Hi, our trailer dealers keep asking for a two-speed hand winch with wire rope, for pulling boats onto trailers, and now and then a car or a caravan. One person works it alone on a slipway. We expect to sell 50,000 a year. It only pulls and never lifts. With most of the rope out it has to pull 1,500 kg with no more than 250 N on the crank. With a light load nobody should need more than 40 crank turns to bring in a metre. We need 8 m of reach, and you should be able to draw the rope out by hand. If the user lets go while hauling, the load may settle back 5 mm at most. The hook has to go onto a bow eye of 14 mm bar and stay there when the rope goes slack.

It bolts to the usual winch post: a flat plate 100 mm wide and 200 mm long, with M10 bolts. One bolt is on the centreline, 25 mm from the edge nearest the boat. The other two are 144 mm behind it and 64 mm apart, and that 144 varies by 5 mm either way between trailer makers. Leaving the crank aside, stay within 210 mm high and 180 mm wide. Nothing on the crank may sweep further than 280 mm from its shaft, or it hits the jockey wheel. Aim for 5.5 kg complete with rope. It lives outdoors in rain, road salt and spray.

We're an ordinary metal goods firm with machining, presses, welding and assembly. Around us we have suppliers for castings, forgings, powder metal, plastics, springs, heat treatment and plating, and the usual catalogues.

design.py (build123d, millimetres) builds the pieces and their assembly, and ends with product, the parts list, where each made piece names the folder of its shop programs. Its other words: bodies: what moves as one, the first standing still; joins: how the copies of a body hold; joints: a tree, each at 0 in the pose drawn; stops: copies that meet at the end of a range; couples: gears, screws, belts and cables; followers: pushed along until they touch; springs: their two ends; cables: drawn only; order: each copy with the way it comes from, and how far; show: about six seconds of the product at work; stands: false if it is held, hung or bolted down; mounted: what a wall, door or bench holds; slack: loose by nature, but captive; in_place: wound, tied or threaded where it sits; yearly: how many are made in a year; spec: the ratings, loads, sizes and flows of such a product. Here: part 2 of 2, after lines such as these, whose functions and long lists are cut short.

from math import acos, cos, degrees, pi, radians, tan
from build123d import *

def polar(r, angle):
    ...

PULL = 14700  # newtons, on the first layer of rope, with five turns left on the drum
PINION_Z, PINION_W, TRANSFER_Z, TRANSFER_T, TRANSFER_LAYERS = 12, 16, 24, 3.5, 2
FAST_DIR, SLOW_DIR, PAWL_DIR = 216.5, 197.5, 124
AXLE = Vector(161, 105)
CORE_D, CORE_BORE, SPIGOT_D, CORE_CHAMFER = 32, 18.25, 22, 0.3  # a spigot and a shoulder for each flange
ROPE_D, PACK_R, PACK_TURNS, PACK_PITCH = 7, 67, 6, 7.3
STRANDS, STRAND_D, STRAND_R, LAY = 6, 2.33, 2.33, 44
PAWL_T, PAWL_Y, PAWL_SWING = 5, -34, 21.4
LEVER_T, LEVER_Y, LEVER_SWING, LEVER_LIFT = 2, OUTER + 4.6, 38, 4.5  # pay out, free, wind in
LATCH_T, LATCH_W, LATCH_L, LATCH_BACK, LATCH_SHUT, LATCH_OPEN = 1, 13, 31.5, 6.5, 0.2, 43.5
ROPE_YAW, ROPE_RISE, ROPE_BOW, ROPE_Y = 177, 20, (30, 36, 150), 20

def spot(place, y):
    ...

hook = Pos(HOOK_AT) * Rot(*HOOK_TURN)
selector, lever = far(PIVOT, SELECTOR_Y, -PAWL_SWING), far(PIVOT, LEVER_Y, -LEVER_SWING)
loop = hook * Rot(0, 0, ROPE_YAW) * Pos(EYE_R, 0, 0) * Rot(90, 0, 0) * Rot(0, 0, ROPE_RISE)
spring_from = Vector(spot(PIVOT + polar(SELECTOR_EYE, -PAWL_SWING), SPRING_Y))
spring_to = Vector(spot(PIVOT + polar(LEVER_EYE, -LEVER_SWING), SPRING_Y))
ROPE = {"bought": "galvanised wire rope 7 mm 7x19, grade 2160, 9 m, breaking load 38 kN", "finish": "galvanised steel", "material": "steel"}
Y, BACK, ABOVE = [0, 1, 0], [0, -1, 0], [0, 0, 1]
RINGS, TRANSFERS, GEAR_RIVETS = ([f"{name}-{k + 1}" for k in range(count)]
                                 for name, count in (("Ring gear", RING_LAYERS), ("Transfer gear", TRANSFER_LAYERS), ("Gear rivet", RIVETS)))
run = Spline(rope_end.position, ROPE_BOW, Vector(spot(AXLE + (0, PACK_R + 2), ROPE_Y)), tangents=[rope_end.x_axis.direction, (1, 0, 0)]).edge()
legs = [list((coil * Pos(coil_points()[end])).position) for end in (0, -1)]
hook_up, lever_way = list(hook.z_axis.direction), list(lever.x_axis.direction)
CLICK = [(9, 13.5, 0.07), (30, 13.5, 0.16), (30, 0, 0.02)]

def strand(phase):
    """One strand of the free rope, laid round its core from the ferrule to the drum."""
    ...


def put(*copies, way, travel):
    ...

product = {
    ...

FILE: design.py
    "springs": [
        {"copy": "Pawl spring-1", "from": ["pawl", list(spring_from)], "to": ["lift", list(spring_to)]},
        {"copy": "Latch spring-1", "from": ["hook", legs[0]], "to": ["latch", legs[1]]},
    ],

    "cables": [
        {"d": 2 * STRAND_R, "finish": ROPE["finish"], "through": [
            *[["hook", list(run @ (k / 8)), list(run % (k / 8))] for k in range(8)],
            ["frame", list(run @ 1), [1, 0, 0]], ["drum", spot(AXLE + polar(PACK_R - 2 * ROPE_D, 45), ROPE_Y), [0, 0, -1]]]},
        *[strand(360 * k / STRANDS) for k in range(STRANDS)],
    ],
    "order": [
        {"group": "drum", "steps": [
            {"put": ["Gear flange-1"]},
            put("Drum core-1", way=Y, travel=20),
            put("Plain flange-1", way=Y, travel=50),
            *[put(ring, way=BACK, travel=20) for ring in RINGS],
            put(*GEAR_RIVETS, way=BACK, travel=30),
            {"put": ["Keeper screw-1"], "path": [[0, 30, 0], [0, 0, -100]]},
            put("Rope keeper-1", way=BACK, travel=30),
            put("Nut M6-2", way=BACK, travel=30),
            put("Axle sleeve-1", way=BACK, travel=110),
            put("Drum spacer-1", way=BACK, travel=40),
        ]},
        {"group": "handle", "steps": [
            {"put": ["Crank arm-1"]},
            put("Grip-1", way=BACK, travel=20),
            put("Grip spindle-1", way=BACK, travel=140),
            put("Nut M8-2", way=Y, travel=50),
        ]},
        {"group": "hook", "steps": [
            {"put": ["Hook-1"]},
            put("Latch spring-1", way=-hook.z_axis.direction, travel=20),
            {"put": ["Latch-1"], "path": [list((hook * Pos(-10, 4)).position - hook.position), list(hook.y_axis.direction * 40)]},
            put("Latch rivet-1", way=hook_up, travel=30),
            {"put": ["Rope eye-1"], "in_place": "threaded"},
            put("Ferrule-1", way=loop.x_axis.direction, travel=40),
        ]},
        {"put": ["Frame-1"]},
        put("Detent pin-1", way=Y, travel=30),
        {"put": ["Near bush-1", "Near bush-2"], "path": [[0, 15, 0], [0, 0, 120]]},
        {"put": ["Far bush-1", "Far bush-2"], "path": [[0, -15, 0], [0, 0, 120]]},
        {"put": ["Thrust washer-1", "Thrust washer-2"], "path": [[0, -15, 0], [0, 0, 120]]},
        *[put(gear, way=ABOVE, travel=120) for gear in (*TRANSFERS, "Pinion-1")],
        {"put": ["Pinion-2"], "path": [[0, 30, 0], [-90, 0, 10]]},
        put("Fast shaft-1", "Slow shaft-1", way=Y, travel=150),
        put("Shaft clip-1", "Shaft clip-2", way=ABOVE, travel=120),
        put("@drum", way=polar(-1, FAST_DIR).rotate(Axis.X, 90), travel=160),
        put("Axle bolt-1", way=BACK, travel=160),
        put("Warning plate-1", way=Y, travel=30),
        put("Axle washer-1", way=Y, travel=30),
        put("Nut M12-1", way=Y, travel=30),
        put("Stay tube-1", way=ABOVE, travel=60),
        put("Stay bolt-1", way=Y, travel=130),
        put("Nut M6-1", way=BACK, travel=40),
        {"put": ["Ratchet lever-1"], "path": [list(lever.x_axis.direction * LEVER_LIFT), list(lever.y_axis.direction * -12), [0, 20, 0]]},
        {"put": ["Pawl bush-1"], "path": [[0, -15, 0], [0, 0, 70]]},
        put("Pawl-1", way=polar(1, PAWL_DIR).rotate(Axis.X, 90), travel=80),
        put("Pawl spacer-1", way=ABOVE, travel=70),
        put("Pawl shaft-1", way=Y, travel=130),
        put("Pawl clip-1", way=[-1, 0, 1], travel=70),
        put("Selector-1", way=Y, travel=30),
        put("Nut M8-1", way=Y, travel=30),
        put("Pawl spring-1", way=Y, travel=30),
        put("@handle", way=BACK, travel=40),
        put("Crank seat-1", way=BACK, travel=40),
        put("Nut M12-2", way=BACK, travel=40),
        {"put": ["Wire rope-1"], "in_place": "wound"},  # its tail is pushed under the keeper and clamped first
        put("@hook", way=ABOVE, travel=60),
    ],
    "show": [
        {"move": {"latch": -LATCH_OPEN}, "seconds": 0.6},
        {"move": {"latch": 0}, "seconds": 0.4},
        *[{"move": {"crank": 360 * tooth / PINION_Z + turn, "pawl": -lift}, "seconds": seconds, "steady": True}
          for tooth in range(PINION_Z) for turn, lift, seconds in CLICK],
        {"move": {"lever": -LEVER_SWING, "pawl": -PAWL_SWING}, "seconds": 0.4},
        {"move": {"crank": 0}, "seconds": 1},
        {"move": {"lever": -2 * LEVER_SWING, "pawl": -2 * PAWL_SWING}, "seconds": 0.4},
        {"move": {"lever": 0, "pawl": 0}, "seconds": 0.6},
    ],
    "spec": {
        "grams": 6500,
        "work": [{"drive": "crank", "by": "arm", "out": "drum", "travel": 45, "newtons": PULL * (CORE_D + ROPE_D) / 2}],
        "loads": [
            {"on": "Drum core-1", "newtons": PULL, "way": [-1, 0, 0], "at": spot(AXLE, 5)},
            {"joint": "drum", "newton_metres": PULL * (CORE_D + ROPE_D) / 2000},
            {"on": "Hook-1", "newtons": PULL, "way": list(hook.x_axis.direction), "at": list((hook * Pos(71, 0)).position)},
        ],
    },
    "stands": False,  # it is bolted to a post, so that the crank swings clear
    "mounted": ["Frame-1"],
}
